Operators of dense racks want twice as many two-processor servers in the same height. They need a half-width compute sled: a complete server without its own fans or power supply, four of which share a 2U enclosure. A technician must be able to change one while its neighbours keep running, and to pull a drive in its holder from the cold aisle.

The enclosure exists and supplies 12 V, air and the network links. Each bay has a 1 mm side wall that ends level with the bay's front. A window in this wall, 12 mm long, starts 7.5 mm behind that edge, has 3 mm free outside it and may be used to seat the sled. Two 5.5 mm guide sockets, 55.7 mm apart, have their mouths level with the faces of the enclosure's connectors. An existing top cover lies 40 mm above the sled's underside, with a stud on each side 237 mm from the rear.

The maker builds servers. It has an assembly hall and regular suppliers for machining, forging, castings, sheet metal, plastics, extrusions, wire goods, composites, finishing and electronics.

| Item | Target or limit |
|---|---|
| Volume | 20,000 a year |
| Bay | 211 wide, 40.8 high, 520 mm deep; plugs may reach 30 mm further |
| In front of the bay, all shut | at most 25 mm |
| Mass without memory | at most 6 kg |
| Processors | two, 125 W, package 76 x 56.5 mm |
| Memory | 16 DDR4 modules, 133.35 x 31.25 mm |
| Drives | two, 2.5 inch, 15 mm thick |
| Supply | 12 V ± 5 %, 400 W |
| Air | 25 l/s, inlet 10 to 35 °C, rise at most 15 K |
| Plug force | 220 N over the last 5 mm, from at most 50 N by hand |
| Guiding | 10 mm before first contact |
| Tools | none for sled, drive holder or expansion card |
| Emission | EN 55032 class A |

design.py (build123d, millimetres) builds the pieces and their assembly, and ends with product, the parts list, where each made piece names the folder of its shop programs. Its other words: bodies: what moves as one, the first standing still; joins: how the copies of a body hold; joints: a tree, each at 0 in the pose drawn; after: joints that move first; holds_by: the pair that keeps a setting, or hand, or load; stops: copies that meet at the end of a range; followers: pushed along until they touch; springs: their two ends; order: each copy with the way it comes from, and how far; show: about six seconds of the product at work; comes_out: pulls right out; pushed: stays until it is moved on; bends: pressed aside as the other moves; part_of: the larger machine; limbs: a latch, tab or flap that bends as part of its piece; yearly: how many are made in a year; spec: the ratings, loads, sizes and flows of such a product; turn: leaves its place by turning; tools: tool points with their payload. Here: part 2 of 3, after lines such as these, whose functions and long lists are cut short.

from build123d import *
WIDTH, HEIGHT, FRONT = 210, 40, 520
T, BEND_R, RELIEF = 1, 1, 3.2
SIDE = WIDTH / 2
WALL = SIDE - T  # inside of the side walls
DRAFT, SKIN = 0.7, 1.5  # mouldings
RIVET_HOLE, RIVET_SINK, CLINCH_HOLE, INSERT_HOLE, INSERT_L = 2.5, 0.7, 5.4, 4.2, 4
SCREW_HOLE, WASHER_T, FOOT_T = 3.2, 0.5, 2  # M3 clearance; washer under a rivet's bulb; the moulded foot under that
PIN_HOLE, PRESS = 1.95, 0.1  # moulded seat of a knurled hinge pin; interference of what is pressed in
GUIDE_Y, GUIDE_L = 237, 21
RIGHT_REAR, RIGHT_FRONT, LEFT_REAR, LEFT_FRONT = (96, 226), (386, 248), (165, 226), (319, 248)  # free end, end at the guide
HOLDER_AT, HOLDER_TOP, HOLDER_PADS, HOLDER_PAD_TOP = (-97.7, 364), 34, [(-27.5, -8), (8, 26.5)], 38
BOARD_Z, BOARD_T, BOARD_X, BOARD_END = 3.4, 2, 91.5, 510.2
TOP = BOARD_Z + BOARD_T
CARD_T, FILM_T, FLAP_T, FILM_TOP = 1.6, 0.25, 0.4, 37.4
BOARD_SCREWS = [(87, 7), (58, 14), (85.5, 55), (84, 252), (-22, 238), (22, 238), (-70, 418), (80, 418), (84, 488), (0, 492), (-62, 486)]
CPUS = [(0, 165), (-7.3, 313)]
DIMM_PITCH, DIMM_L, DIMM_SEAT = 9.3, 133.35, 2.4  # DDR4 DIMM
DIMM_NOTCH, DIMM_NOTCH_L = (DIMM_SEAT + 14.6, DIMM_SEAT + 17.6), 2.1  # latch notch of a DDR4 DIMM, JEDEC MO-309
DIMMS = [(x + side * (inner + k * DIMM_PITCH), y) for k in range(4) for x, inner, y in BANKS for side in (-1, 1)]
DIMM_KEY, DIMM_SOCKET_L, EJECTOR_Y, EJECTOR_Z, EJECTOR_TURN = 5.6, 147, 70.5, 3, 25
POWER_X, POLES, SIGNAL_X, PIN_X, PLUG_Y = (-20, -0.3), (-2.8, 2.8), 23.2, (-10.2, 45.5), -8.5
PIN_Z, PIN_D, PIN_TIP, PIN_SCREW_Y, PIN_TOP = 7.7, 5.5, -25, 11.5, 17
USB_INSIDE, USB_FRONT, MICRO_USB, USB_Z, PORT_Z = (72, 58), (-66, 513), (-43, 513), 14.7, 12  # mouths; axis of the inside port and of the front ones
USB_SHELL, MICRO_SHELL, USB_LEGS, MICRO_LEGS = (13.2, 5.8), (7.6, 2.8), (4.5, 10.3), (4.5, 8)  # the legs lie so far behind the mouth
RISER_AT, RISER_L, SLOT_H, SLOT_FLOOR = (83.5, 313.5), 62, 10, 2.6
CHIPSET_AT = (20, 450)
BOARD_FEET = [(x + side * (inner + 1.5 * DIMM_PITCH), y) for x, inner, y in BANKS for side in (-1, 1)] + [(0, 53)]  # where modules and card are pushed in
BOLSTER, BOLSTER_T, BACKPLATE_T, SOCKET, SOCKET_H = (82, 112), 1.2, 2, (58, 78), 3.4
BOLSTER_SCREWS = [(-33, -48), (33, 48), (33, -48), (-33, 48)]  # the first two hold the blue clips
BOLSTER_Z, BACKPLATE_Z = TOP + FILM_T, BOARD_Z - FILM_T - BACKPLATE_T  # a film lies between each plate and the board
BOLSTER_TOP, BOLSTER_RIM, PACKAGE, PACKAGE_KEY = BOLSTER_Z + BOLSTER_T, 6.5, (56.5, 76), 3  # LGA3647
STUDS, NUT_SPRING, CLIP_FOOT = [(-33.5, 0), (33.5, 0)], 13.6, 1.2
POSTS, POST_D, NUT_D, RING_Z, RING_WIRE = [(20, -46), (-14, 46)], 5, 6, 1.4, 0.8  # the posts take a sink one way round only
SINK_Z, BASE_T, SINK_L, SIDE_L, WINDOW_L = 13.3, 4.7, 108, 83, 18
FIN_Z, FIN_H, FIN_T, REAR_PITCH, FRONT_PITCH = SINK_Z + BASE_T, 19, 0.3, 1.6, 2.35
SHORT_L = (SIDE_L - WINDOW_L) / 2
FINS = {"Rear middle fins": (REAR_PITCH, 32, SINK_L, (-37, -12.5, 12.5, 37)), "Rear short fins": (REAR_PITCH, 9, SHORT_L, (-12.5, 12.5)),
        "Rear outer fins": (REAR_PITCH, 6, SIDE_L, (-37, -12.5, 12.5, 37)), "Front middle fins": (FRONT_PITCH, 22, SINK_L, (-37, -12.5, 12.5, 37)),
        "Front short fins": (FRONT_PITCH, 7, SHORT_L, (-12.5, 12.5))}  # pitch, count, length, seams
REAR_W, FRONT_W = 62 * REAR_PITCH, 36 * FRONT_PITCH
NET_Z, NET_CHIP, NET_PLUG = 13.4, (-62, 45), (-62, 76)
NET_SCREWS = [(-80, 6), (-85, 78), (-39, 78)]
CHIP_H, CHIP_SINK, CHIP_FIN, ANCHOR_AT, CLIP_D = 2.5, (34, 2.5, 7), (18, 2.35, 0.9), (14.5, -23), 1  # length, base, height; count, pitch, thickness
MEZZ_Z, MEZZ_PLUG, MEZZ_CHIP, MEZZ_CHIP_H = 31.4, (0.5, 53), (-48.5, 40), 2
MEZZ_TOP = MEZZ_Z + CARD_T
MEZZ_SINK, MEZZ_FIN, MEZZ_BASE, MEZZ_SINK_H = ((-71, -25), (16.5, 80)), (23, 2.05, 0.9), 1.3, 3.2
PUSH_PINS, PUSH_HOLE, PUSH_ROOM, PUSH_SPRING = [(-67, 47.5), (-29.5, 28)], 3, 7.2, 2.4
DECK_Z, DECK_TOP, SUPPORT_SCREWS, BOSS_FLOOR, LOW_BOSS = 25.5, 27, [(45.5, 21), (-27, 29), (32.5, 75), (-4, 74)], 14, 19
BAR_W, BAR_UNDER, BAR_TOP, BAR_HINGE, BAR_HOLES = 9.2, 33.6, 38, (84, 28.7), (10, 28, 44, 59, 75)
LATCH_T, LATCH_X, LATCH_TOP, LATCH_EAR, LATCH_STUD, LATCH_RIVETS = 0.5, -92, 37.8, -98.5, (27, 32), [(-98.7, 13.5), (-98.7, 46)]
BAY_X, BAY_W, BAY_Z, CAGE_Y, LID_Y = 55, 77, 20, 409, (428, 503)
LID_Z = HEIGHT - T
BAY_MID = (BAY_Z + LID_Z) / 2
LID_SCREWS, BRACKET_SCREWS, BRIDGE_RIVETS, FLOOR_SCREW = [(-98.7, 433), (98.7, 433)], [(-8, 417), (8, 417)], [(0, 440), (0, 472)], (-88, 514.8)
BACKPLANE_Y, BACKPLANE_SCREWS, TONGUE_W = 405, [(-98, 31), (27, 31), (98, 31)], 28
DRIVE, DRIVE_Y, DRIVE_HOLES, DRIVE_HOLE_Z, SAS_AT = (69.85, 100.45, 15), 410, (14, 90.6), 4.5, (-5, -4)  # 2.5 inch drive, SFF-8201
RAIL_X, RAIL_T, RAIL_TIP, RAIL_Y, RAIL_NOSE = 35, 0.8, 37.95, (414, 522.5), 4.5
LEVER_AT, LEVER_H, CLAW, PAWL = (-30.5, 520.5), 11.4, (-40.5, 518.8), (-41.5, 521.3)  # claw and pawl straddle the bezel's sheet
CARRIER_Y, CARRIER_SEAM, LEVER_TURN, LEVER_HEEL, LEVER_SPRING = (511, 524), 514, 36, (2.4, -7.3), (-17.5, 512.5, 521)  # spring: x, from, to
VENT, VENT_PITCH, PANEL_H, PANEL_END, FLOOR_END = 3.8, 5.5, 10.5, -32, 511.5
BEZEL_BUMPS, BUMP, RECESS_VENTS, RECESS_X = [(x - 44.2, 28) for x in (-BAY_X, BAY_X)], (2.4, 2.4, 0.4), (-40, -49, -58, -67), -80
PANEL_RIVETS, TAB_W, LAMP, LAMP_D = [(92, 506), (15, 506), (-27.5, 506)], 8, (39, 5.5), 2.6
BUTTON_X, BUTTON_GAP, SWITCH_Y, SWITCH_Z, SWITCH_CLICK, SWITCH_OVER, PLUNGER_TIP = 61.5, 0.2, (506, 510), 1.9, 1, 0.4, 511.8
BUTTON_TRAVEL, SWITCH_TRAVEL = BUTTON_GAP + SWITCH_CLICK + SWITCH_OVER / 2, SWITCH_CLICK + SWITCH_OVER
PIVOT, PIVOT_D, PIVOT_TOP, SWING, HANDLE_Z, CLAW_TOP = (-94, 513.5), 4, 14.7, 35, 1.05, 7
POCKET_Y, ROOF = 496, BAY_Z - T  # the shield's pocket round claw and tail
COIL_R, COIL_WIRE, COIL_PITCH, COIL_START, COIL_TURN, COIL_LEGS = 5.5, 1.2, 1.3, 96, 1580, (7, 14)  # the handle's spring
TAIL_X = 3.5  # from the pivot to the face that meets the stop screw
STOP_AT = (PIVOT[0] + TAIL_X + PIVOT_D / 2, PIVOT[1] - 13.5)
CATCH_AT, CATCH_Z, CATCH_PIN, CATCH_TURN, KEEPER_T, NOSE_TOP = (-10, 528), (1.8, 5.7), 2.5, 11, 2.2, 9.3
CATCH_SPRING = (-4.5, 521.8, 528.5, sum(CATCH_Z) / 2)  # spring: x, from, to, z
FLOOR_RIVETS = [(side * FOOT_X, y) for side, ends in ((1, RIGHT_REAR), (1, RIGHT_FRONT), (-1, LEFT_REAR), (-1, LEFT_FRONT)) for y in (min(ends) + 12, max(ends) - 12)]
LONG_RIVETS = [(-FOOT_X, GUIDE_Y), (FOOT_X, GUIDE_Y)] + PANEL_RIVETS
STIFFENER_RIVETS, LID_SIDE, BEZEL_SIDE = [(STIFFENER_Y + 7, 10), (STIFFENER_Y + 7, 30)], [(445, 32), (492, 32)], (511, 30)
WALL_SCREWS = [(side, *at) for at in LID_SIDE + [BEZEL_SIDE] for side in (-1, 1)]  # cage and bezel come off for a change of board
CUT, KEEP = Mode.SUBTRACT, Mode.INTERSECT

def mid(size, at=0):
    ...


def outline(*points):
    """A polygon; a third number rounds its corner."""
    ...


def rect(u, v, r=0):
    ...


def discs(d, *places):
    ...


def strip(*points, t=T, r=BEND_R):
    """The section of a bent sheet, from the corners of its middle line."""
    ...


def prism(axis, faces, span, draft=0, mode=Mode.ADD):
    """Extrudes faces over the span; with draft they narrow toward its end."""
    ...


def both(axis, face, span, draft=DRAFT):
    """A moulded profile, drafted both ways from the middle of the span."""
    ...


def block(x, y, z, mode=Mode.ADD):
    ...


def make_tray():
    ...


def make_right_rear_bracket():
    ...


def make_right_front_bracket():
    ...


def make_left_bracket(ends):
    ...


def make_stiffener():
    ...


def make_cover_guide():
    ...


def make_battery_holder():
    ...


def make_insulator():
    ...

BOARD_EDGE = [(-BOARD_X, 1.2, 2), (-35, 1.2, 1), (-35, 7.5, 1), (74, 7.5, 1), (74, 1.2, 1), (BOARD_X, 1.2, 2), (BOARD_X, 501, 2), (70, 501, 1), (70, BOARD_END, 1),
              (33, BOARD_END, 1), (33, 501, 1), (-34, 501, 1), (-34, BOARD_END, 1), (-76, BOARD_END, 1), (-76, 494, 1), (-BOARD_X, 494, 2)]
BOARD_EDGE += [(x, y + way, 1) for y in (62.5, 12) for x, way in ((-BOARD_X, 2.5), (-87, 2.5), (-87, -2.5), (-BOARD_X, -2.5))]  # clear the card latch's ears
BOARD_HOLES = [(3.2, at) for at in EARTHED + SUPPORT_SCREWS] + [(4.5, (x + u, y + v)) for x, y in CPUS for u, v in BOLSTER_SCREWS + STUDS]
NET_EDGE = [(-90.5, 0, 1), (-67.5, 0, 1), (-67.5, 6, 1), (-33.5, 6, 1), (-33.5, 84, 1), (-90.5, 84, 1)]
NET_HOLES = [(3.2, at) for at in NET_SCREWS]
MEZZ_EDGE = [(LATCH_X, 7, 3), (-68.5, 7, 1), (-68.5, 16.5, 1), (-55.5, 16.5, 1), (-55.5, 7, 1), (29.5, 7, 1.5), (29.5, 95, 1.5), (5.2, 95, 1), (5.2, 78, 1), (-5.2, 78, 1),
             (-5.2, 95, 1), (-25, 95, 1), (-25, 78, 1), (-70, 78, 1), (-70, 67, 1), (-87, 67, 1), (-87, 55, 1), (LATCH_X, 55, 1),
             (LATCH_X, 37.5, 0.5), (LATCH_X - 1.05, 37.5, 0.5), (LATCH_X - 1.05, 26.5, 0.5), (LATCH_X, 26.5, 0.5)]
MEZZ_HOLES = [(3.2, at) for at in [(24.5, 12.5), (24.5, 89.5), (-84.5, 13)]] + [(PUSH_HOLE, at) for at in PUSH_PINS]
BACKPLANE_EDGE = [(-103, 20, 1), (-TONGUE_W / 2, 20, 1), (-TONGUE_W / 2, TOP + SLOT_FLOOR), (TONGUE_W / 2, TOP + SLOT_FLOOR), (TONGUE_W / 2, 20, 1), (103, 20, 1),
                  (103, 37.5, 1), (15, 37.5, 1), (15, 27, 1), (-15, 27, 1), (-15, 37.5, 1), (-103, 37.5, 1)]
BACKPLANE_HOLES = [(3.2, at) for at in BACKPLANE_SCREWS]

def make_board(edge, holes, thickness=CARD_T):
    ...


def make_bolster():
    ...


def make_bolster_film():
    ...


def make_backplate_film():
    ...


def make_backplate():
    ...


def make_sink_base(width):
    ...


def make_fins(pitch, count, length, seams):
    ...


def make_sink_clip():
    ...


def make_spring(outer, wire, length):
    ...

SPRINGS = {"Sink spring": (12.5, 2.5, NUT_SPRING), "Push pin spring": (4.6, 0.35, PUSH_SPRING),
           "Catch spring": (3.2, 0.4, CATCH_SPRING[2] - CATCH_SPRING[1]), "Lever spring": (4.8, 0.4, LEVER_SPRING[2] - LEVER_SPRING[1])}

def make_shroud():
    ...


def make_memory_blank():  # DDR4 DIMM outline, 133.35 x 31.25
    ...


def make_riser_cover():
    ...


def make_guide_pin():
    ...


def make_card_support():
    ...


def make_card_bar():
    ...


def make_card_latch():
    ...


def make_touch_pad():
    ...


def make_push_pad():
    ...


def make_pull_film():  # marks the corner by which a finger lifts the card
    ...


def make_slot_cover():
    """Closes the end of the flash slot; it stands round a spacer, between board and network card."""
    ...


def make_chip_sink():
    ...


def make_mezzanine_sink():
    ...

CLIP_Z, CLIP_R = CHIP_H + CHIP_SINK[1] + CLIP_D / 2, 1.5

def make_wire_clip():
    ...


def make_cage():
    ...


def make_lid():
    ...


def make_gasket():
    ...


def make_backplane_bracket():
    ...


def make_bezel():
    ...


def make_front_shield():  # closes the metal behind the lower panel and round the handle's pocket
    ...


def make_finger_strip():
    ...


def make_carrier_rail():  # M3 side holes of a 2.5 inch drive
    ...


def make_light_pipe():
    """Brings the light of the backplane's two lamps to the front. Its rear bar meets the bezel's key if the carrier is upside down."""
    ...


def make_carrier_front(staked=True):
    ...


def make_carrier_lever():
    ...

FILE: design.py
def make_lower_panel():
    back, inside, edge, recess = FLOOR_END, FRONT - SKIN, CATCH_AT[0] - 0.6, (FLOOR_END, FLOOR_END + SKIN)
    vents, tab = [100 - k * VENT_PITCH for k in (0, 1, 2, 3, 4, 5, 9, 10, 13.5, 14.5, 15.5, 16.5, 17.5)], T + SKIN + 0.05
    with BuildPart() as panel:
        prism("y", rect((PANEL_END, SIDE), (0, PANEL_H)), (back, FRONT), DRAFT)
        prism("y", rect(mid(13, BUTTON_X), (1, 8.8), 1), (FRONT, FRONT + 0.6))
        prism("y", rect((PANEL_END + SKIN, SIDE - SKIN), (tab, PANEL_H - 1.3)), (back, inside), DRAFT, CUT)
        prism("y", [rect(mid(VENT, x), (3, 7.5), 0.6) for x in vents] + [rect(mid(9.3, BUTTON_X), (2.85, 7.15))] + discs(LAMP_D, LAMP), (inside - 0.1, FRONT + 1), mode=CUT)
        prism("y", discs(LAMP_D, (-26.5, LAMP[1])), (FRONT - 0.3, FRONT), mode=CUT)
        prism("y", rect((-17.8, edge), (-1, 7)), (inside, FRONT), mode=CUT)
        prism("y", rect((-18, edge + 1.8), (-1, 3)), (back, inside), DRAFT, CUT)
        block((edge, edge + 2), (FRONT - KEEPER_T, inside), (0.2, PANEL_H - 1))  # the catch hooks behind this keeper
        prism("y", rect((edge + 1.7, edge + 3.2), (2, PANEL_H - 1)), (inside, back), DRAFT)
        prism("y", rect((RECESS_X, PANEL_END + SKIN), (0, 18.5)), recess)
        ports = [rect(mid(w + 0.6, x), mid(h + 0.6, PORT_Z)) for (w, h), (x, y) in ((USB_SHELL, USB_FRONT), (MICRO_SHELL, MICRO_USB))] + [rect((-78, -74.5), (4.5, 9))]
        prism("y", ports + [rect(mid(7, x), (3.5, 5.5)) for x in RECESS_VENTS], recess, mode=CUT)
        prism("y", [rect(mid(TAB_W - 0.4, x), (T - 0.03, tab)) for x, y in PANEL_RIVETS], (back, PANEL_RIVETS[0][1] - 4.5), 0.55)
        prism("z", discs(RIVET_HOLE, *PANEL_RIVETS), (0, 3 * T), mode=CUT)
    return panel.part


def make_power_button():
    inside = FRONT - SKIN
    with BuildPart() as button:
        prism("y", rect(mid(12), (2.75, 8.9)), (inside - 1.2, inside))
        prism("y", rect(mid(9), (3, 7), 0.6), (inside, FRONT + 2), DRAFT)
        prism("y", rect(mid(6.4), (4.2, 5.8)), (inside - 1.2, FRONT + 0.7), DRAFT, CUT)
        prism("y", rect(mid(3), (6.4, 8.2)), (inside - 1.2, PLUNGER_TIP + BUTTON_GAP), DRAFT)
        prism("y", [rect(mid(1.5, x), (3.5, 8.2)) for x in mid(9.6)], (inside - 1.2, FLOOR_END + BUTTON_TRAVEL), DRAFT)  # meet the shield once the switch has clicked
    return button.part


HANDLE_CREST = [(1, NOSE_TOP), (-14, NOSE_TOP), (-20, 7.5), (-76, 7.5), (-87, 17.3), (-SIDE - 1, 17.3), (-SIDE - 1, 0), (1, 0)]
HANDLE_SLOPE = [(FRONT, 17.3), (523, 17.3), (539, 7.5), (539, 0), (FRONT, 0)]


def make_handle_form():
    back, (x, y) = FRONT + 0.1, PIVOT
    tail = [tuple(Vector(PIVOT) + Vector(at).rotate(Axis.Z, -SWING))[:2] for at in ((TAIL_X - 5, -15.3), (TAIL_X, -15.3), (TAIL_X, -3))]
    pawl = [(-100, 525.3), (-SIDE - 2, 525.3, 1), (-SIDE - 2, back + 0.9, 0.8), (-100.5, back + 0.9, 1)]  # pushes off the bay's front edge
    claw = [(-100, 512.3, 1), (-108.7, 512.3, 0.8), (-107.8, 508, 0.8), (-101, 507.5, 1)]  # draws the sled home by the window in the bay's wall
    with BuildPart() as form:
        prism("z", outline((0, back, 1), (0, 533.3, 1), (-13, 533.3), (-19, 538.5), (-77, 538.5), (-SIDE, 527), (-SIDE, back + 0.9), (-100.5, back + 0.9), (-98, back), (-85, back), (-75, 530.5), (-25, 530.5), (-18, back)), (HANDLE_Z, 17.3), 1.5)
        prism("y", outline(*HANDLE_CREST), (FRONT, 545), mode=KEEP)
        prism("x", outline(*HANDLE_SLOPE), (-SIDE, 0), mode=KEEP)
        prism("z", rect((-73, -24), (532.3, 536.7), 1), (7.2, 7.5), mode=CUT)
        prism("z", outline(*pawl, *claw, *tail, (x + 5.2, y, 3), (-86, 521.5)), (HANDLE_Z, CLAW_TOP), 1)
        prism("z", discs(9, PIVOT), (HANDLE_Z, PIVOT_TOP), 1.5)
    return form.part


def make_handle_core():
    with BuildPart() as core:
        prism("z", outline((-1.7, 521.8), (-1.7, 531.6), (-13.7, 531.6), (-19.7, 536.7), (-76.6, 536.7), (-103, 525.8), (-103, 523.5), (-97, 522), (-85.8, 522), (-75.8, 532.3), (-24, 532.3), (-17, 521.8)), (HANDLE_Z, 16), 2)
        prism("y", outline(*[(u - 0.7, v - 1.8) for u, v in HANDLE_CREST]), (FRONT, 545), mode=KEEP)
        prism("x", outline(*[(u, v - 2.2) for u, v in HANDLE_SLOPE]), (-SIDE, 0), mode=KEEP)
        prism("z", [rect((-16.4, CATCH_AT[0] - 0.65), (FRONT - 1, 525)), rect((-8.8, -2.2), (530, 535))], (HANDLE_Z, CATCH_Z[1] + 0.3), 2)  # the rear window's edge is the catch's rest
        prism("z", discs(5.5, CATCH_AT), (NOSE_TOP - 1, CATCH_Z[1] + 0.1), 2, CUT)
        prism("z", rect(mid(1.4, CATCH_SPRING[0] - 2.4), (521, 523.3)), (NOSE_TOP - 1, HANDLE_Z + 1), 2, CUT)  # seats the spring
    return core.part


def make_handle():
    with BuildPart() as handle:
        add(make_handle_form())
        add(make_handle_core(), mode=CUT)
        prism("z", discs(PIVOT_D + 0.1, PIVOT) + discs(CATCH_PIN, CATCH_AT), (0, BAY_Z), mode=CUT)
    return handle.part


def coil_point(angle, leg):
    """A point on the leg that leaves the handle's spring at this angle."""
    return Vector(*PIVOT, CLAW_TOP + COIL_WIRE / 2 + COIL_PITCH * (angle - COIL_START) / 360) + Vector(COIL_R, leg).rotate(Axis.Z, angle)


COIL_TIPS = coil_point(COIL_START, -COIL_LEGS[0]), coil_point(COIL_START + COIL_TURN, COIL_LEGS[1])


def make_handle_spring():
    roots = coil_point(COIL_START, 0), coil_point(COIL_START + COIL_TURN, 0)
    with BuildPart() as spring:
        with Locations((*PIVOT, CLAW_TOP)):
            add(make_spring(2 * COIL_R + COIL_WIRE + 0.04, COIL_WIRE + 0.04, roots[1].Z - roots[0].Z + COIL_WIRE + 0.02))
        for root, tip in zip(roots, COIL_TIPS):
            add(Solid.make_cylinder(COIL_WIRE / 2 - 0.005, (tip - root).length, Plane(root, z_dir=tip - root)))
    return spring.part


def make_catch():
    hook, seat = FRONT - KEEPER_T - 0.3 - CATCH_AT[1], CATCH_SPRING[2] - CATCH_AT[1]
    with BuildPart() as catch:
        both("z", outline((-4.4, 2.6, 2), (-4.4, hook - 2.7), (-1.2, hook - 2.7), (0.6, hook - 0.6), (0.6, hook), (-0.8, hook), (-0.8, -2.8), (2.6, -2.4, 1), (2.6, seat), (7.4, seat),
                          (7.4, 3.5), (6.6, 3.5), (6.2, 9, 0.8), (3.6, 9, 0.8), (2.6, 3.3), (0, 2.8)), CATCH_Z)
        prism("y", discs(2.2, (CATCH_SPRING[0] - CATCH_AT[0], CATCH_SPRING[3])), (seat + 0.1, seat - 3), 3)  # holds the spring
        prism("z", discs(CATCH_PIN + 0.2, (0, 0)), CATCH_Z, mode=CUT)
    return catch.part


# ---- Bought parts
def make_screw(length, hexagon=False, d=3, washers=0, shoulder=0):
    head = (3 if hexagon else 1.1) + washers
    with BuildPart() as screw:
        prism("z", discs(d, (0, 0)), (washers - shoulder - length, 0))
        prism("z", discs(6.6 if hexagon else 5.5, (0, 0)), (0, washers + 0.6 if hexagon else head))
        if shoulder:
            prism("z", discs(4, (0, 0)), (-shoulder, 0))
        if hexagon:
            with BuildSketch():
                RegularPolygon(2.5, 6, major_radius=False)
            extrude(amount=head)
        prism("z", [rect(mid(3), mid(0.7)), rect(mid(0.7), mid(3))], (head - 0.9, head), mode=CUT)
    return screw.part


def make_turned(*profile):
    with BuildPart() as turned:
        with BuildSketch(Plane.XZ):
            Polygon(*profile, align=None)
        revolve(axis=Axis.Z)
    return turned.part


def make_rivet(grip):
    r = RIVET_HOLE / 2
    return make_turned((0.7, 0), (r + RIVET_SINK, 0), (r, RIVET_SINK), (r, grip), (2.2, grip), (2.2, grip + 0.6), (1.6, grip + 1.2), (0.7, grip + 1.2))


def make_sleeve(outer, bore, length):
    return make_turned((bore / 2, 0), (outer / 2, 0), (outer / 2, length), (bore / 2, length))


def make_post(length):
    r = CLINCH_HOLE / 2
    return make_turned((1.5, 0), (r + PRESS / 2, 0), (r + PRESS / 2, T), (r, T), (r, length), (1.5, length))


def make_flush_screw(hole, *shank):
    head = hole / 2 + RIVET_SINK
    with BuildPart() as screw:
        add(make_turned((0, 0), (head, 0), (shank[0][0], head - shank[0][0]), *shank, (0, shank[-1][1])))
        prism("z", [rect(mid(3), mid(0.7)), rect(mid(0.7), mid(3))], (0, 1.2), mode=CUT)
    return screw.part


def make_sink_nut():  # stands deep in the fins' window and bottoms on the bolster
    seat, r = FIN_Z + NUT_SPRING - BOLSTER_TOP, NUT_D / 2
    with BuildPart() as nut:
        add(make_turned((2, 0), (r, 0), (r, seat - 4), (3.6, seat - 4), (3.6, seat), (6, seat), (6, seat + 1.6), (0, seat + 1.6), (0, 14), (2, 14)))
        with Locations((0, 0, RING_Z)):
            Torus(r + 0.1, RING_WIRE / 2 + 0.1, mode=CUT)
        with BuildSketch(Plane.XY.offset(seat + 1.6)):
            RegularPolygon(2, 6, major_radius=False)
        extrude(amount=-3, mode=CUT)
    return nut.part


def make_nut_ring():  # DIN 7993 A6; keeps nut and spring on the sink
    with BuildPart() as ring:
        Torus(NUT_D / 2, RING_WIRE / 2)
        block((0, NUT_D), mid(1.5), mid(2), CUT)
    return ring.part


def make_memory_socket():  # takes a DDR4 DIMM
    tower, key = EJECTOR_Y - 2, mid(1.6, DIMM_KEY)
    with BuildPart() as socket:
        block(mid(6.5), mid(DIMM_SOCKET_L), (0, 5.6))
        prism("z", [rect(mid(6.5), (way * 62, way * tower)) for way in (-1, 1)], (5.6, 14.5))
        prism("z", [rect(mid(1.5), (-DIMM_L / 2 - 0.1, key[0])), rect(mid(1.5), (key[1], DIMM_L / 2 + 0.1))], (DIMM_SEAT, 14.5), mode=CUT)
        prism("z", [rect(mid(4.4), (way * tower, way * DIMM_SOCKET_L)) for way in (-1, 1)], (1, 5.6), mode=CUT)
    return socket.part

def make_ejector():
    y, hook, under = EJECTOR_Y, DIMM_L / 2 - 0.6, DIMM_NOTCH[0] + 0.1
    with BuildPart() as ejector:
        prism("x", outline((y - 2, 1, 1.9), (y + 2, 1, 1.9), (y + 2, 15), (y - 2, 15)), mid(4.4))
        prism("x", outline((y - 2, 14.6), (y + 2.5, 14.6), (y + 3.8, 16.5), (y + 3.8, 18.1), (y - 2, 18.1)), mid(6))
        prism("x", outline((hook, under), (y - 2, under), (y - 2, 18.1), (hook + 0.6, 18.1)), mid(3))
        block(mid(0.8), (y + 1, y + 2), (6, 12.5), CUT)
    return ejector.part


def package(play):
    """The processor's outline, with its keyed corner."""
    x, y = (side / 2 + play for side in PACKAGE)
    return outline((PACKAGE_KEY - x, -y), (x, -y), (x, y), (-x, y), (-x, PACKAGE_KEY - y))


def make_processor_socket():
    with BuildPart() as socket:
        block(mid(SOCKET[0]), mid(SOCKET[1]), (0, SOCKET_H + 1.2))
        prism("z", package(0.1), (SOCKET_H, SOCKET_H + 1.2), mode=CUT)
    return socket.part


def make_processor():
    with BuildPart() as processor:
        prism("z", package(0), (0, 1.5))
        prism("z", rect(mid(50), mid(68), 3), (1.5, SINK_Z - TOP - SOCKET_H))
    return processor.part


def make_header(width, height, depth, mouth):
    """A right-angle midplane header: a shroud that hangs over the board's edge, and a body on the board."""
    with BuildPart() as header:
        block(mid(width), (PLUG_Y, RELIEF - 0.2), (0, height))
        block(mid(width), (RELIEF - 0.2, depth), (TOP, height))
        prism("y", rect(mid(width - 2), (1.2, mouth)), (PLUG_Y, 0), mode=CUT)
        prism("y", rect(mid(width - 0.6), (0.5, mouth + 0.7)), (PLUG_Y, PLUG_Y + 0.7), 45, CUT)
    return header.part

def make_power_header():
    with BuildPart() as header:
        add(make_header(11.8, 17, 22, 14.8))
        block(mid(1), (PLUG_Y + 1, 0), (11, 15))
        with Locations(*[(x, 0) for x in POLES]):
            add(make_power_contact(), mode=CUT)
    return header.part


def make_power_contact():
    with BuildPart() as contact:
        prism("x", [rect((PLUG_Y + 2, 0), mid(1.9, z)) for z in (4, 6.6, 9.6, 12.2)] + [rect((0, 2.4), (3, 13.2)), rect((2.4, 21), (TOP, 13.2))], mid(0.6))
    return contact.part


def make_signal_header():
    with BuildPart() as header:
        add(make_header(34.6, 25, 30, 23.8))
        prism("z", [rect(mid(2.4, x), (PLUG_Y, 0)) for x in (-12, 6)], (0.6, 1.2), mode=CUT)
    return header.part


def make_signal_contacts():
    columns, rows = range(-15, 16, 3), range(3, 24, 2)
    with BuildPart() as blades:
        prism("y", [rect(mid(0.6, x), mid(1.2, z)) for x in columns for z in rows], (PLUG_Y + 3, 0))
        prism("y", [rect(mid(0.6, x), (rows[0], rows[-1])) for x in columns] + [rect((columns[0], columns[-1]), mid(0.4, rows[0]))], (-0.3, 0))
        prism("y", [rect(mid(2, x), mid(2.4, 11 if k % 2 else 19)) for k, x in enumerate(columns)], (-0.3, 0))
    return blades.part


def make_usb_shell(axis):  # USB type A, mouth at y = 0
    z, (w, h) = axis - TOP, USB_SHELL
    with BuildPart() as shell:
        prism("y", rect(mid(w), mid(h, z), 0.8), (0, 15))
        prism("z", [rect((side * (w / 2 - 0.35), side * w / 2), mid(2, y)) for side in (-1, 1) for y in USB_LEGS], (0, z))
        prism("y", rect(mid(12.5), mid(5.1, z), 0.5), (0, 15), mode=CUT)
        prism("z", [rect(mid(1.6, x), (3, 8)) for x in (-3.3, 3.3)], (z, z + 3), mode=CUT)
    return shell.part


def make_usb_body(axis):
    z = axis - TOP
    with BuildPart() as body:
        prism("y", rect(mid(12.5), mid(5.1, z), 0.5), (9, 16.5))
        block(mid(11), (0.8, 9), (z, z + 1.8))
        block(mid(12), (4, 16.5), (0, z - 2.9))
        block(mid(11), (15, 16.5), (z - 2.9, z))
    return body.part


def make_micro_usb():  # micro USB type B
    z, (w, h) = PORT_Z - TOP, MICRO_SHELL
    with BuildPart() as port:
        prism("y", rect(mid(w), mid(h, z), 0.8), (0, 9))
        prism("y", rect(mid(6.9), mid(1.9, z), 0.5), (0, 4), mode=CUT)
        block(mid(w), (4, 9), (0, z))
    return port.part


def make_slot(length, width, height, tongue, depth):
    """A socket along x that takes a card's edge or a stacking plug."""
    with BuildPart() as slot:
        block(mid(length + 3), mid(width), (0, height))
        block(mid(length + 0.1), mid(tongue), (height - depth, height), CUT)
    return slot.part


def make_stack_plug(length):
    with BuildPart() as plug:
        block(mid(length + 3), mid(7), (-2, 0))
        block(mid(length - 0.1), mid(2.9), (-5, -2))
    return plug.part


def make_chip(size, height):
    with BuildPart() as chip:
        block(mid(size), mid(size), (0, 1.2))
        block(mid(size - 4), mid(size - 4), (1.2, height))
    return chip.part


def make_anchor():
    crown = CLIP_Z + CLIP_D / 2 - 0.3  # presses the clip down
    with BuildPart() as anchor:
        prism("z", [rect(mid(1.6, x), mid(2)) for x in mid(5.6)], (0, 0.5))
        prism("y", strip((-2.8, 0), (-2.8, crown + 0.35), (2.8, crown + 0.35), (2.8, 0), t=0.7, r=2.2), mid(1.2))
    return anchor.part


def make_push_pin():
    head = MEZZ_CHIP_H + MEZZ_BASE + PUSH_SPRING
    with BuildPart() as pin:
        add(make_turned((0.9, -CARD_T - 3), (1.2, -CARD_T - 3), (1.85, -CARD_T), (1.4, -CARD_T), (1.4, head), (3.1, head), (3.1, head + 0.7), (0, head + 0.7), (0, head), (0.9, head)))
        block(mid(0.9), mid(4), (-CARD_T - 3, 2), CUT)
    return pin.part


def make_drive():  # drive 2.5, connector end at y = 0
    with BuildPart() as drive:
        block(mid(DRIVE[0]), (0, DRIVE[1]), mid(DRIVE[2]))
        prism("y", rect(mid(45, SAS_AT[0]), mid(5.4, SAS_AT[1])), (0, 4.5), mode=CUT)
        for side in (-1, 1):
            prism("x", discs(3, *[(y, -DRIVE_HOLE_Z) for y in DRIVE_HOLES]), (side * DRIVE[0] / 2, side * 31), mode=CUT)
            prism("z", discs(3, *[(side * 61.72 / 2, y) for y in DRIVE_HOLES]), (-DRIVE[2] / 2, -DRIVE[2] / 2 + 2.5), mode=CUT)
    return drive.part


def make_drive_socket():  # SFF-8482
    tip = DRIVE_Y + 4.2 - BACKPLANE_Y - CARD_T
    with BuildPart() as socket:
        prism("y", rect(mid(44), mid(4.6)), (0, tip - 1))
        prism("y", rect(mid(44), mid(4.6)), (tip - 1, tip), 45)
        prism("y", rect(mid(40), mid(1.3)), (tip - 4, tip), mode=CUT)
    return socket.part


def make_switch_body():
    with BuildPart() as body:
        block(mid(6), SWITCH_Y, (0, 3.6))
        prism("y", discs(2.1, (0, SWITCH_Z)), (PLUNGER_TIP - 2.5 - SWITCH_TRAVEL, SWITCH_Y[1]), mode=CUT)
    return body.part


if __name__ == "__main__":
    UP_X, DOWN_X, UP_Y, FLIP, BACK = Rot(0, 90, 0), Rot(0, -90, 0), Rot(-90, 0, 0), Rot(0, 180, 0), Rot(0, 0, 180)
    ACROSS = Rot(0, 0, 90) * Rot(90, 0, 0)  # fins follow each other along x
    on_board = lambda x, y: Pos(x, y, TOP)
    NET_TOP, BAYS = NET_Z + CARD_T, [Pos(x, 0, BAY_MID) for x in (-BAY_X, BAY_X)]
    COOLED = [Pos(*NET_CHIP, NET_TOP), on_board(*CHIPSET_AT)]
    CPU = [Pos(*at) for at in CPUS]
    NUTS = [cpu * Pos(*at) for cpu in CPU for at in STUDS]
    HALVES = [Location(), BACK]
    SLOTS = [on_board(x, y) * HALVES[y > GUIDE_Y] for x, y in DIMMS]
    fins = {name: make_fins(*sizes) for name, sizes in FINS.items()}
    rivet, thin_rivet, standoff, tall_standoff = make_rivet(2 * T), make_rivet(T + LATCH_T), make_post(BOARD_Z), make_post(HOLDER_TOP)
    board_screw, card_screw, screw4, screw5, tapping = make_screw(5, True), make_screw(16, True, washers=1.3), make_screw(4), make_screw(5), make_screw(9.5, d=2.9)
    clip_screw, lid_screw = make_screw(5, shoulder=CLIP_FOOT), make_flush_screw(SCREW_HOLE, (1.5, 4))
    pivot_screw = make_flush_screw(PIVOT_D + 0.1, (PIVOT_D / 2, ROOF - INSERT_L), (1.5, ROOF - INSERT_L), (1.5, ROOF - 0.8))
    insert, foot = make_sleeve(INSERT_HOLE, 3, INSERT_L), make_turned((0, 0), (4, 0), (3.35, -2), (0, -2))
    socket, ejector, blank, guide, clip = make_memory_socket(), make_ejector(), make_memory_blank(), make_cover_guide(), make_sink_clip()
    backplate, bolster, cpu_socket, processor, nut = make_backplate(), make_bolster(), make_processor_socket(), make_processor(), make_sink_nut()
    stud, spacer, dowel = make_turned((0, 0), (2, 0), (2, 12), (0, 12)), make_sleeve(6, 3.2, NET_Z - TOP), make_turned((0, -7.5), (1, -7.5), (1, 7.5), (0, 7.5))
    springs = {name: make_spring(*sizes) for name, sizes in SPRINGS.items()}
    power, blades, guide_pin = make_power_header(), make_power_contact(), make_guide_pin()
    post_top = FIN_Z - 0.2 - BOLSTER_Z
    sink_post, ring, pipe = make_turned((0, 0), (POST_D / 2, 0), (POST_D / 2, post_top - 2), (1.5, post_top), (0, post_top)), make_nut_ring(), make_light_pipe()
    chip, chip_sink, wire_clip, anchor, push_pin = make_chip(23, CHIP_H), make_chip_sink(), make_wire_clip(), make_anchor(), make_push_pin()
    drive, drive_socket, rail, front, lever, fingers = make_drive(), make_drive_socket(), make_carrier_rail(), make_carrier_front(), make_carrier_lever(), make_finger_strip()
    inward = lambda side, x, y, z: Pos(side * x, y, z) * (DOWN_X if side > 0 else UP_X)
    assembly = Compound(children=[
        Location() * make_tray(),  # Tray-1
        Location() * make_right_rear_bracket(),  # Right rear bracket-1
        Location() * make_right_front_bracket(),  # Right front bracket-1
        Location() * make_left_bracket(LEFT_REAR),  # Left rear bracket-1
        Location() * make_left_bracket(LEFT_FRONT),  # Left front bracket-1
        Location() * make_stiffener(),  # Stiffener-1
        *[Pos(0, GUIDE_Y) * half * guide for half in HALVES],  # Cover guide
        *[Pos(*at) * rivet for at in FLOOR_RIVETS],  # Rivet
        *[inward(-1, SIDE, *at) * rivet for at in STIFFENER_RIVETS],  # Rivet
        *[Pos(*at, HEIGHT) * FLIP * rivet for at in BRIDGE_RIVETS],  # Rivet
        *[Pos(*at) * make_rivet(T + FOOT_T + WASHER_T) for at in LONG_RIVETS],  # Long rivet
        *[Pos(*at, T + FOOT_T) * make_sleeve(6, 2.7, WASHER_T) for at in LONG_RIVETS[:2]],  # Washer
        *[Pos(*at) * thin_rivet for at in LATCH_RIVETS],  # Latch rivet
        *[Pos(*at) * standoff for at in BOARD_SCREWS + NET_SCREWS],  # Standoff
        Pos(*HOLDER_AT) * tall_standoff,  # Tall standoff-1
        Pos(*HOLDER_AT) * make_battery_holder(),  # Battery holder-1
        Pos(*HOLDER_AT, HOLDER_TOP) * board_screw,  # Blue screw-1
        Location() * make_insulator(),  # Insulator-1
        Pos(0, 0, BOARD_Z) * make_board(BOARD_EDGE, BOARD_HOLES, BOARD_T),  # System board-1
        *[on_board(*at) * board_screw for at in BOARD_SCREWS],  # Board screw
        *[Pos(*at, BOARD_Z) * foot for at in BOARD_FEET],  # Board foot
        *[slot * socket for slot in SLOTS],  # Memory socket
        *[slot * half * ejector for slot in SLOTS[:4] for half in HALVES],  # Black ejector
        *[slot * half * ejector for slot in SLOTS[4:] for half in HALVES],  # White ejector
        *[slot * blank for slot in SLOTS[:4]],  # Memory blank
        *[cpu * Pos(0, 0, TOP) * cpu_socket for cpu in CPU],  # Processor socket
        *[cpu * Pos(0, 0, TOP + SOCKET_H) * processor for cpu in CPU],  # Processor
        *[cpu * Pos(0, 0, BACKPLATE_Z) * backplate for cpu in CPU],  # Backplate
        *[cpu * Pos(0, 0, BOARD_Z - FILM_T) * make_backplate_film() for cpu in CPU],  # Backplate film
        *[cpu * Pos(*at, BACKPLATE_Z) * insert for cpu in CPU for at in BOLSTER_SCREWS],  # Thread insert
        *[cpu * Pos(0, 0, BOLSTER_Z) * bolster for cpu in CPU],  # Bolster
        *[cpu * Pos(0, 0, TOP) * make_bolster_film() for cpu in CPU],  # Bolster film
        *[cpu * Pos(*at, BOLSTER_Z) * sink_post for cpu in CPU for at in POSTS],  # Guide post
        *[at * Pos(0, 0, BACKPLATE_Z) * stud for at in NUTS],  # Stud
        *[cpu * half * Pos(BOLSTER_SCREWS[1][0], 0) * clip for cpu in CPU for half in HALVES],  # Sink clip
        *[cpu * Pos(*at, BOLSTER_TOP + CLIP_FOOT) * clip_screw for cpu in CPU for at in BOLSTER_SCREWS[:2]],  # Clip screw
        *[cpu * Pos(*at, BOLSTER_TOP) * screw5 for cpu in CPU for at in BOLSTER_SCREWS[2:]],  # Screw M3x5
        CPU[0] * Pos(0, 0, SINK_Z) * make_sink_base(REAR_W),  # Rear sink base-1
        CPU[1] * Pos(0, 0, SINK_Z) * make_sink_base(FRONT_W),  # Front sink base-1
        CPU[0] * Pos(-16 * REAR_PITCH, 0, FIN_Z) * ACROSS * fins["Rear middle fins"],  # Rear middle fins-1
        *[CPU[0] * half * Pos(-25 * REAR_PITCH, y, FIN_Z) * ACROSS * fins["Rear short fins"] for half in HALVES for y in mid(SIDE_L - SHORT_L)],  # Rear short fins
        *[CPU[0] * half * Pos(-REAR_W / 2, 0, FIN_Z) * ACROSS * fins["Rear outer fins"] for half in HALVES],  # Rear outer fins
        CPU[1] * Pos(-11 * FRONT_PITCH, 0, FIN_Z) * ACROSS * fins["Front middle fins"],  # Front middle fins-1
        *[CPU[1] * half * Pos(-FRONT_W / 2, y, FIN_Z) * ACROSS * fins["Front short fins"] for half in HALVES for y in mid(SIDE_L - SHORT_L)],  # Front short fins
        *[at * Pos(0, 0, FIN_Z) * springs["Sink spring"] for at in NUTS],  # Sink spring
        *[at * Pos(0, 0, BOLSTER_TOP) * nut for at in NUTS],  # Sink nut
        *[at * Pos(0, 0, BOLSTER_TOP + RING_Z) * ring for at in NUTS],  # Nut ring
        Location() * make_shroud(),  # Air shroud-1
        on_board(*RISER_AT) * Rot(0, 0, 90) * make_slot(RISER_L, 7.5, SLOT_H, CARD_T - PRESS, SLOT_H - SLOT_FLOOR),  # Riser slot-1
        on_board(*RISER_AT) * make_riser_cover(),  # Riser cover-1
        *[Pos(x, 0) * power for x in POWER_X],  # Power header
        *[Pos(x + pole, 0) * blades for x in POWER_X for pole in POLES],  # Power contacts
        Pos(SIGNAL_X, 0) * make_signal_header(),  # Signal header-1
        Pos(SIGNAL_X, 0) * make_signal_contacts(),  # Signal contacts-1
        *[Pos(x, 0) * guide_pin for x in PIN_X],  # Guide pin
        *[Pos(x, PIN_SCREW_Y, BOARD_Z) * FLIP * make_screw(8) for x in PIN_X],  # Screw M3x8
        on_board(*USB_INSIDE) * make_usb_shell(USB_Z),  # USB shell-1
        on_board(*USB_INSIDE) * make_usb_body(USB_Z),  # USB body-1
        on_board(*USB_FRONT) * BACK * make_usb_shell(PORT_Z),  # Front USB shell-1
        on_board(*USB_FRONT) * BACK * make_usb_body(PORT_Z),  # Front USB body-1
        on_board(*MICRO_USB) * BACK * make_micro_usb(),  # Micro USB port-1
        Location() * make_card_support(),  # Card support-1
        *[Pos(*at, BOARD_Z) * FLIP * tapping for at in SUPPORT_SCREWS],  # Tapping screw
        Location() * make_card_bar(),  # Card bar-1
        Pos(0, *BAR_HINGE) * UP_X * dowel,  # Hinge pin-1
        Pos(*NET_SCREWS[0]) * make_slot_cover(),  # Slot cover-1
        *[on_board(*at) * spacer for at in NET_SCREWS],  # Spacer
        on_board(*NET_PLUG) * make_slot(28, 7, NET_Z - TOP - 2, 3, 3.2),  # Network socket-1

        Pos(*NET_PLUG, NET_Z) * make_stack_plug(28),  # Network plug-1
        Pos(0, 0, NET_Z) * make_board(NET_EDGE, NET_HOLES),  # Network card-1
        *[Pos(*at, NET_TOP) * card_screw for at in NET_SCREWS],  # Card screw
        COOLED[0] * chip,  # Network chip-1
        COOLED[1] * chip,  # Chipset-1
        *[at * Pos(0, 0, CHIP_H) * chip_sink for at in COOLED],  # Chip sink
        *[at * wire_clip for at in COOLED],  # Wire clip
        *[at * half * Pos(*ANCHOR_AT) * anchor for at in COOLED for half in HALVES],  # Anchor
        on_board(*MEZZ_PLUG) * make_slot(44, 9, MEZZ_Z - TOP - 2, 3, 3.2),  # Mezzanine socket-1
        Pos(*MEZZ_PLUG, MEZZ_Z) * make_stack_plug(44),  # Mezzanine plug-1
        Pos(0, 0, MEZZ_Z) * make_board(MEZZ_EDGE, MEZZ_HOLES),  # Mezzanine card-1

        Pos(*MEZZ_CHIP, MEZZ_TOP) * make_chip(27, MEZZ_CHIP_H),  # Mezzanine chip-1
        Pos(0, 0, MEZZ_TOP + MEZZ_CHIP_H) * make_mezzanine_sink(),  # Mezzanine sink-1
        *[Pos(*at, MEZZ_TOP) * push_pin for at in PUSH_PINS],  # Push pin
        *[Pos(*at, MEZZ_TOP + MEZZ_CHIP_H + MEZZ_BASE) * springs["Push pin spring"] for at in PUSH_PINS],  # Push pin spring
        Location() * make_push_pad(),  # Push pad-1
        Location() * make_pull_film(),  # Pull film-1
        Location() * make_card_latch(),  # Card latch-1
        Location() * make_touch_pad(),  # Touch pad-1
        Pos(-SIDE, *LATCH_STUD) * UP_X * make_turned((0, 0), (1.5, 0), (1.5, 6.7), (2.5, 6.7), (2.5, 7.7), (0, 7.7)),  # Latch stud-1
        Location() * make_cage(),  # Drive cage-1
        Location() * make_lid(),  # Cage lid-1
        Location() * make_gasket(),  # Gasket-1
        *[Pos(x, 0) * fingers for x in (-BAY_X, BAY_X)],  # Finger strip
        *[Pos(*at, z) * FLIP * insert for places, z in ((LID_SCREWS + BRACKET_SCREWS, LID_Z), ([PIVOT, STOP_AT, FLOOR_SCREW], ROOF)) for at in places],  # Thread insert
        *[inward(side, WALL, y, z) * insert for side, y, z in WALL_SCREWS],  # Thread insert
        *[Pos(*at, z) * FLIP * lid_screw for places, z in ((LID_SCREWS + BRACKET_SCREWS, HEIGHT), ([FLOOR_SCREW], BAY_Z)) for at in places],  # Lid screw
        *[inward(side, SIDE, y, z) * lid_screw for side, y, z in WALL_SCREWS],  # Lid screw
        Location() * make_backplane_bracket(),  # Backplane bracket-1
        Pos(0, BACKPLANE_Y + CARD_T) * Rot(90, 0, 0) * make_board(BACKPLANE_EDGE, BACKPLANE_HOLES),  # Backplane-1
        *[Pos(x, BACKPLANE_Y, z) * Rot(90, 0, 0) * insert for x, z in BACKPLANE_SCREWS],  # Thread insert
        *[Pos(x, BACKPLANE_Y + CARD_T, z) * UP_Y * screw5 for x, z in BACKPLANE_SCREWS],  # Screw M3x5
        on_board(0, BACKPLANE_Y + CARD_T / 2) * make_slot(TONGUE_W, 7.5, SLOT_H, CARD_T, SLOT_H - SLOT_FLOOR + 0.6),  # Backplane slot-1
        *[bay * Pos(SAS_AT[0], BACKPLANE_Y + CARD_T, SAS_AT[1]) * drive_socket for bay in BAYS],  # Drive socket
        *[bay * Pos(0, DRIVE_Y) * drive for bay in BAYS],  # Drive
        *[bay * turn * rail for bay in BAYS for turn in (Location(), FLIP)],  # Carrier rail
        *[bay * Pos(side * (RAIL_X + RAIL_T), DRIVE_Y + y, -DRIVE_HOLE_Z) * (UP_X if side > 0 else DOWN_X) * screw4 for bay in BAYS for side in (1, -1) for y in DRIVE_HOLES],  # Drive screw
        *[bay * front for bay in BAYS],  # Carrier front
        *[bay * pipe for bay in BAYS],  # Light pipe
        *[bay * lever for bay in BAYS],  # Carrier lever
        *[bay * Pos(*LEVER_SPRING[:2]) * UP_Y * springs["Lever spring"] for bay in BAYS],  # Lever spring
        *[bay * Pos(*LEVER_AT) * dowel for bay in BAYS],  # Hinge pin
        Location() * make_bezel(),  # Bezel-1
        Location() * make_front_shield(),  # Front shield-1
        Location() * make_lower_panel(),  # Lower panel-1
        Pos(LAMP[0], FRONT - 9.5, LAMP[1]) * UP_Y * make_turned((0, 0), ((LAMP_D + PRESS) / 2, 0), ((LAMP_D + PRESS) / 2, 9.5), (0, 9.5)),  # Lamp pipe-1
        Pos(BUTTON_X, 0) * make_power_button(),  # Power button-1
        on_board(BUTTON_X, 0) * make_switch_body(),  # Switch body-1
        Pos(BUTTON_X, PLUNGER_TIP, TOP + SWITCH_Z) * UP_Y * make_turned((0, -2.5), (1, -2.5), (1, 0), (0, 0)),  # Switch plunger-1
        Pos(*PIVOT) * pivot_screw,  # Pivot screw-1
        Pos(*STOP_AT) * pivot_screw,  # Stop screw-1
        Location() * make_handle(),  # Handle-1
        Location() * make_handle_spring(),  # Handle spring-1
        Pos(*CATCH_AT) * make_catch(),  # Catch-1
        Pos(*CATCH_AT, CATCH_Z[0] - 0.1) * make_turned((0, -1.6), (1.5, -1.2), (2.2, 0), (CATCH_PIN / 2, 0), (CATCH_PIN / 2, 8), (0, 8)),  # Catch pin-1
        Pos(CATCH_SPRING[0], CATCH_SPRING[1], CATCH_SPRING[3]) * UP_Y * springs["Catch spring"],  # Catch spring-1
    ])


def copies(name, *numbers):
    """Names of copies: all up to one number, or from the first number to the second."""
    return [f"{name}-{k}" for k in range(numbers[0] if numbers[1:] else 1, numbers[-1] + 1)]


def made(material, finish, *names, **more):
    return {name: {"folder": name.lower().replace(" ", "_"), "material": material, "finish": finish, **more} for name in names}


def bought(name, material, finish, grams, **more):
    return {"bought": name, "material": material, "finish": finish, "grams": grams, **more}


def thread(male, start, end, d=3, pitch=0.5, at=(0, 0)):
    return {"male": male, "d": d, "pitch": pitch, "from": [*at, start], "to": [*at, end]}


def screw(kind, length, finish="zinc steel", span=None):
    return bought(f"{kind} screw M3x{length}, cross recess, locking patch", "mild steel", finish, 0.2 + length / 20, threads=[thread(True, *span or (0, -length))])


def post(length):
    return bought(f"flush-head clinch post, tapped M3, made to length {length:g}", "mild steel", "zinc steel", length / 18, threads=[thread(False, length, 0)])


def put(names, way, travel=60, **more):
    return {"put": [names] if isinstance(names, str) else names, "from": way, "travel": travel, **more}


def each(names, way, travel=60):
    return [put(name, way, travel) for name in names]


def opener(slot, way):
    """The ejector at the +y or -y end of a memory socket, its pivot and its axis."""
    x, y = DIMMS[slot]
    return EJECTORS[2 * slot + ((way > 0) == (y > GUIDE_Y))], [x, y + way * EJECTOR_Y, TOP + EJECTOR_Z], [-way, 0, 0]


def joined(how, names, *others):
    return [[name, others[k * len(others) // len(names)], how] for k, name in enumerate(names)]


ABOVE, BELOW, LEFT, RIGHT, FORE, AFT = [0, 0, 1], [0, 0, -1], [-1, 0, 0], [1, 0, 0], [0, 1, 0], [0, -1, 0]
GALVANISED, BLACK, BLUE, NICKEL = "galvanised steel DX51D", "#242224 plastic", "#7f9be6 plastic", "#c9bda8 nickel"
DIMM_SOCKET, POWER_HEADER, SIGNAL_HEADER = "DDR4 DIMM socket, 288 contacts, with ejectors", "midplane power header, right-angle, 40 A", "midplane signal header, right-angle, 11 columns"
USB_PORT, FRONT_PORT = (f"USB 3.0 type A receptacle with four shell legs, axis {z - TOP:.1f} over the board" for z in (USB_Z, PORT_Z))
SWITCH = f"tactile switch 6 x 4 with lamp and anchor legs, side push, soft actuator, travel {SWITCH_CLICK} to the click, overtravel {SWITCH_OVER}, 3.5 N"
RIVETS = copies("Rivet", len(FLOOR_RIVETS + STIFFENER_RIVETS + BRIDGE_RIVETS))
FOOT_RIVETS, TAB_RIVETS, SIDE_RIVETS, TOP_RIVETS = RIVETS[:8] + copies("Long rivet", 2), copies("Long rivet", 3, 5), RIVETS[8:10], RIVETS[10:]
REAR_FINS, FRONT_FINS = ["Rear middle fins-1"] + copies("Rear short fins", 4) + copies("Rear outer fins", 2), ["Front middle fins-1"] + copies("Front short fins", 4)
EJECTORS = copies("Black ejector", 8) + copies("White ejector", 24)
SOLDERED = copies("Processor socket", 2) + ["Riser slot-1", "Backplane slot-1", "Network socket-1", "Mezzanine socket-1", "Micro USB port-1", "Chipset-1", "Anchor-3", "Anchor-4"] + copies("Spacer", 3)
CLINCHED = copies("Standoff", len(BOARD_SCREWS + NET_SCREWS)) + ["Tall standoff-1"]
INSERTS = {sheet: copies("Thread insert", *numbers) for sheet, numbers in (("Backplate-1", (1, 4)), ("Backplate-2", (5, 8)), ("Drive cage-1", (9, 12)), ("Front shield-1", (13, 15)),
                                                                         ("Cage lid-1", (16, 19)), ("Bezel-1", (20, 21)), ("Backplane bracket-1", (22, 24)))}
SIDE_SCREWS = copies("Lid screw", 6, 11)
UNITS = [[f"Memory socket-{k + 1}", *EJECTORS[2 * k:2 * k + 2]] for k in range(16)] + [[f"Power header-{k}", *copies("Power contacts", 2 * k - 1, 2 * k)] for k in (1, 2)]
UNITS += [["Signal header-1", "Signal contacts-1"], ["USB body-1", "USB shell-1"], ["Front USB body-1", "Front USB shell-1"], ["Switch body-1", "Switch plunger-1"]]
CARRIERS = {k: [f"Drive-{k}", f"Carrier front-{k}", f"Hinge pin-{k + 1}", f"Lever spring-{k}", f"Light pipe-{k}", *copies("Carrier rail", 2 * k - 1, 2 * k), *copies("Drive screw", 4 * k - 3, 4 * k)] for k in (1, 2)}
MEZZANINE = [f"{name}-1" for name in ("Mezzanine card", "Mezzanine plug", "Mezzanine chip", "Mezzanine sink", "Push pad", "Pull film")] + copies("Push pin", 2) + copies("Push pin spring", 2)
BAY_AT, HOOK_TURN, LATCH_TURN, RELEASE_TURN, EJECTED = {1: -BAY_X, 2: BAY_X}, 11, 4, 8, 5.2
OPENERS = {f"ejector {k}": opener(*end) for k, end in enumerate([(5, -1), (9, -1), (13, -1), (4, 1), (6, -1), (7, 1)], 1)}

product = {
    "name": "Half-width two-socket compute sled",
    "yearly": 20000,
    "part_of": "2U modular server enclosure",
    "pieces": {
        **made(GALVANISED, "zinc steel", "Tray", "Right rear bracket", "Right front bracket", "Left rear bracket", "Left front bracket", "Stiffener"),
        **made(GALVANISED, "zinc steel", "Drive cage", "Cage lid", "Backplane bracket", "Carrier rail", "Front shield"),
        **made("structural steel S355", "zinc steel", "Backplate", "Bolster"),
        **made("steel DC01", "black paint", "Bezel"),
        **made("stainless spring steel 301", "stainless steel", "Card latch", "Finger strip", "Wire clip", flexible=True),
        **made("spring steel", "zinc steel", *SPRINGS, "Handle spring"),
        **made("copper", NICKEL, "Rear sink base", "Front sink base"),
        **made("aluminium 1050-H14", NICKEL, *FINS),
        **made("aluminium 6063-T6", "#2b2a2c aluminium", "Chip sink"),
        **made("aluminium 6063-T6", "aluminium", "Mezzanine sink"),
        **made("PC-ABS V0", BLACK, "Air shroud", "Memory blank", "Riser cover", "Battery holder", "Card support", "Slot cover", "Lower panel"),
        **made("PC V0", BLACK, "Carrier front", set=True),
        **made("PC V0", "#2b2d2c plastic", "Power button"),  # smoked: the switch's lamp shines through it
        **made("PC V0", "clear", "Light pipe"),
        **made("PC V0", BLUE, "Cover guide", "Card bar", "Sink clip", "Catch", "Touch pad"),
        **made("PA6-GF30 V0", "#a8aaad plastic", "Carrier lever"),
        **made("PC V0", "#3a383b plastic", "Insulator", "Backplate film", "Bolster film", "Pull film", "Push pad"),
        **made("foam", "#b9a996 fabric", "Gasket"),
        **made("zinc", "dark grey paint", "Handle"),
        **made("zinc", "nickel", "Guide pin"),
        **made("FR4", "#2c7a4b plastic", "System board", "Network card", "Mezzanine card", "Backplane"),  # supply and management copper only, no data lanes
        "Rivet": bought("steel blind rivet 2.4 x 5, small countersunk head, grip 2", "mild steel", "zinc steel", 0.15, set=True),
        "Long rivet": bought("steel blind rivet 2.4 x 7, small countersunk head, grip 3.5", "mild steel", "zinc steel", 0.19, set=True),
        "Washer": {"bought": "ISO7089 M2.5"},
        "Latch rivet": bought("steel blind rivet 2.4 x 4, small countersunk head, grip 1.5", "mild steel", "zinc steel", 0.13, set=True),
        "Standoff": post(BOARD_Z), "Tall standoff": post(HOLDER_TOP), "Thread insert": {"bought": "STANDOFF M3x4"}, "Board foot": {"bought": "FOOT 8x2"},
        "Board screw": screw("hexagon washer head", 5), "Blue screw": screw("hexagon washer head", 5, "#6f8fe0 paint"),
        "Card screw": screw("hexagon head, captive spring and plain washers,", 16, "#6f9fd8 paint", (0, -14.7)),
        **{f"Screw M3x{length}": screw("wafer head", length) for length in (5, 8)}, "Drive screw": screw("wafer head", 4),
        "Clip screw": screw("wafer head shoulder", 5, span=(-CLIP_FOOT, -CLIP_FOOT - 5)), "Lid screw": screw("undercut countersunk", 4, span=(0.8, 4)) | {"grams": 0.25},
        "Tapping screw": bought("wafer head screw for plastics 2.9x9.5, cross recess", "mild steel", "zinc steel", 0.6, threads=[thread(True, 0, -9.5, 2.9, -1.3)]),
        **dict.fromkeys(("Pivot screw", "Stop screw"), bought("countersunk shoulder screw 4 x 15, M3, class 10.9, cross recess, locking patch", "alloy steel 42CrMo4", "zinc steel", 1.8,
                                                              threads=[thread(True, ROOF - INSERT_L, ROOF - 0.8)])),
        "Stud": {"bought": "STUD M4x12"}, "Hinge pin": bought("knurled pin 2 x 15", "stainless steel 304", "stainless steel", 0.35),
        "Catch pin": bought("grooved drive stud 2.5 x 8, round head, ISO 8746", "mild steel", "zinc steel", 0.4),
        "Latch stud": bought("self-clinching spool pin 3 x 8", "mild steel", "zinc steel", 0.5),
        "Spacer": bought("surface-mount spacer M3 x 8, bore 3.2, outside 6, tinned brass", "brass C360", "nickel", 1.3),
        "Sink nut": bought("heat sink sleeve nut M4, hexagon socket 4", "mild steel", "blackened steel", 5.6, threads=[thread(False, 0, 14, 4, 0.7)]),
        "Nut ring": bought("round wire snap ring DIN 7993 A6, on a shaft 6, wire 0.8", "spring steel", "blackened steel", 0.07, flexible=True),
        "Guide post": bought("self-clinching pilot pin 5 x 12", "mild steel", "zinc steel", 1.7),
        "Lamp pipe": bought("press-fit panel light pipe 2.7 x 9.5", "PC V0", "clear", 0.06),
        "Push pin": bought("heat sink push pin 3 mm, brass", "brass C260", "brass", 0.6, flexible=True),
        "Anchor": bought("heat sink solder anchor", "mild steel", "nickel", 0.1),
        "Memory socket": bought(DIMM_SOCKET, "LCP", BLACK, 9), "Black ejector": bought(DIMM_SOCKET, "PA6", BLACK, 0.4), "White ejector": bought(DIMM_SOCKET, "PA6", "#f1ecd6 plastic", 0.4),
        "Processor socket": bought("LGA socket, 3647 contacts", "LCP", BLACK, 35),
        "Processor": bought("server processor 76 x 56.5, 125 W", "copper", "nickel", 110, prop=True),
        "Power header": bought(POWER_HEADER, "LCP", BLACK, 6), "Power contacts": bought(POWER_HEADER, "copper", "gold", 1.1),
        "Signal header": bought(SIGNAL_HEADER, "LCP", "#e3cfa4 plastic", 28), "Signal contacts": bought(SIGNAL_HEADER, "phosphor bronze", "#7a5a26 gold", 4.5),
        "USB shell": bought(USB_PORT, "stainless steel 304", "nickel", 1.5), "USB body": bought(USB_PORT, "PBT-GF30 V0", "#1d3f8f plastic", 1.8),
        "Front USB shell": bought(FRONT_PORT, "stainless steel 304", "nickel", 1.4), "Front USB body": bought(FRONT_PORT, "PBT-GF30 V0", "#1d3f8f plastic", 1.4),
        "Micro USB port": bought("micro USB type B receptacle with four shell legs, raised", "stainless steel 304", "nickel", 0.8),
        "Riser slot": bought("card edge socket, 62 long", "LCP", BLACK, 5), "Backplane slot": bought("floating card edge socket, 28 long, float 0.5", "LCP", BLACK, 3),
        "Network socket": bought("stacking socket, 8 high", "LCP", BLACK, 2), "Network plug": bought("stacking plug, 28 long", "LCP", BLACK, 1),
        "Mezzanine socket": bought("stacking socket, 26 high", "LCP", BLACK, 14), "Mezzanine plug": bought("stacking plug, 44 long", "LCP", BLACK, 2),
        "Network chip": bought("four-port 10 Gb network controller BGA 23 x 23, 9 W", "epoxy", BLACK, 4), "Chipset": bought("platform controller BGA 23 x 23, 10 W", "epoxy", BLACK, 4),
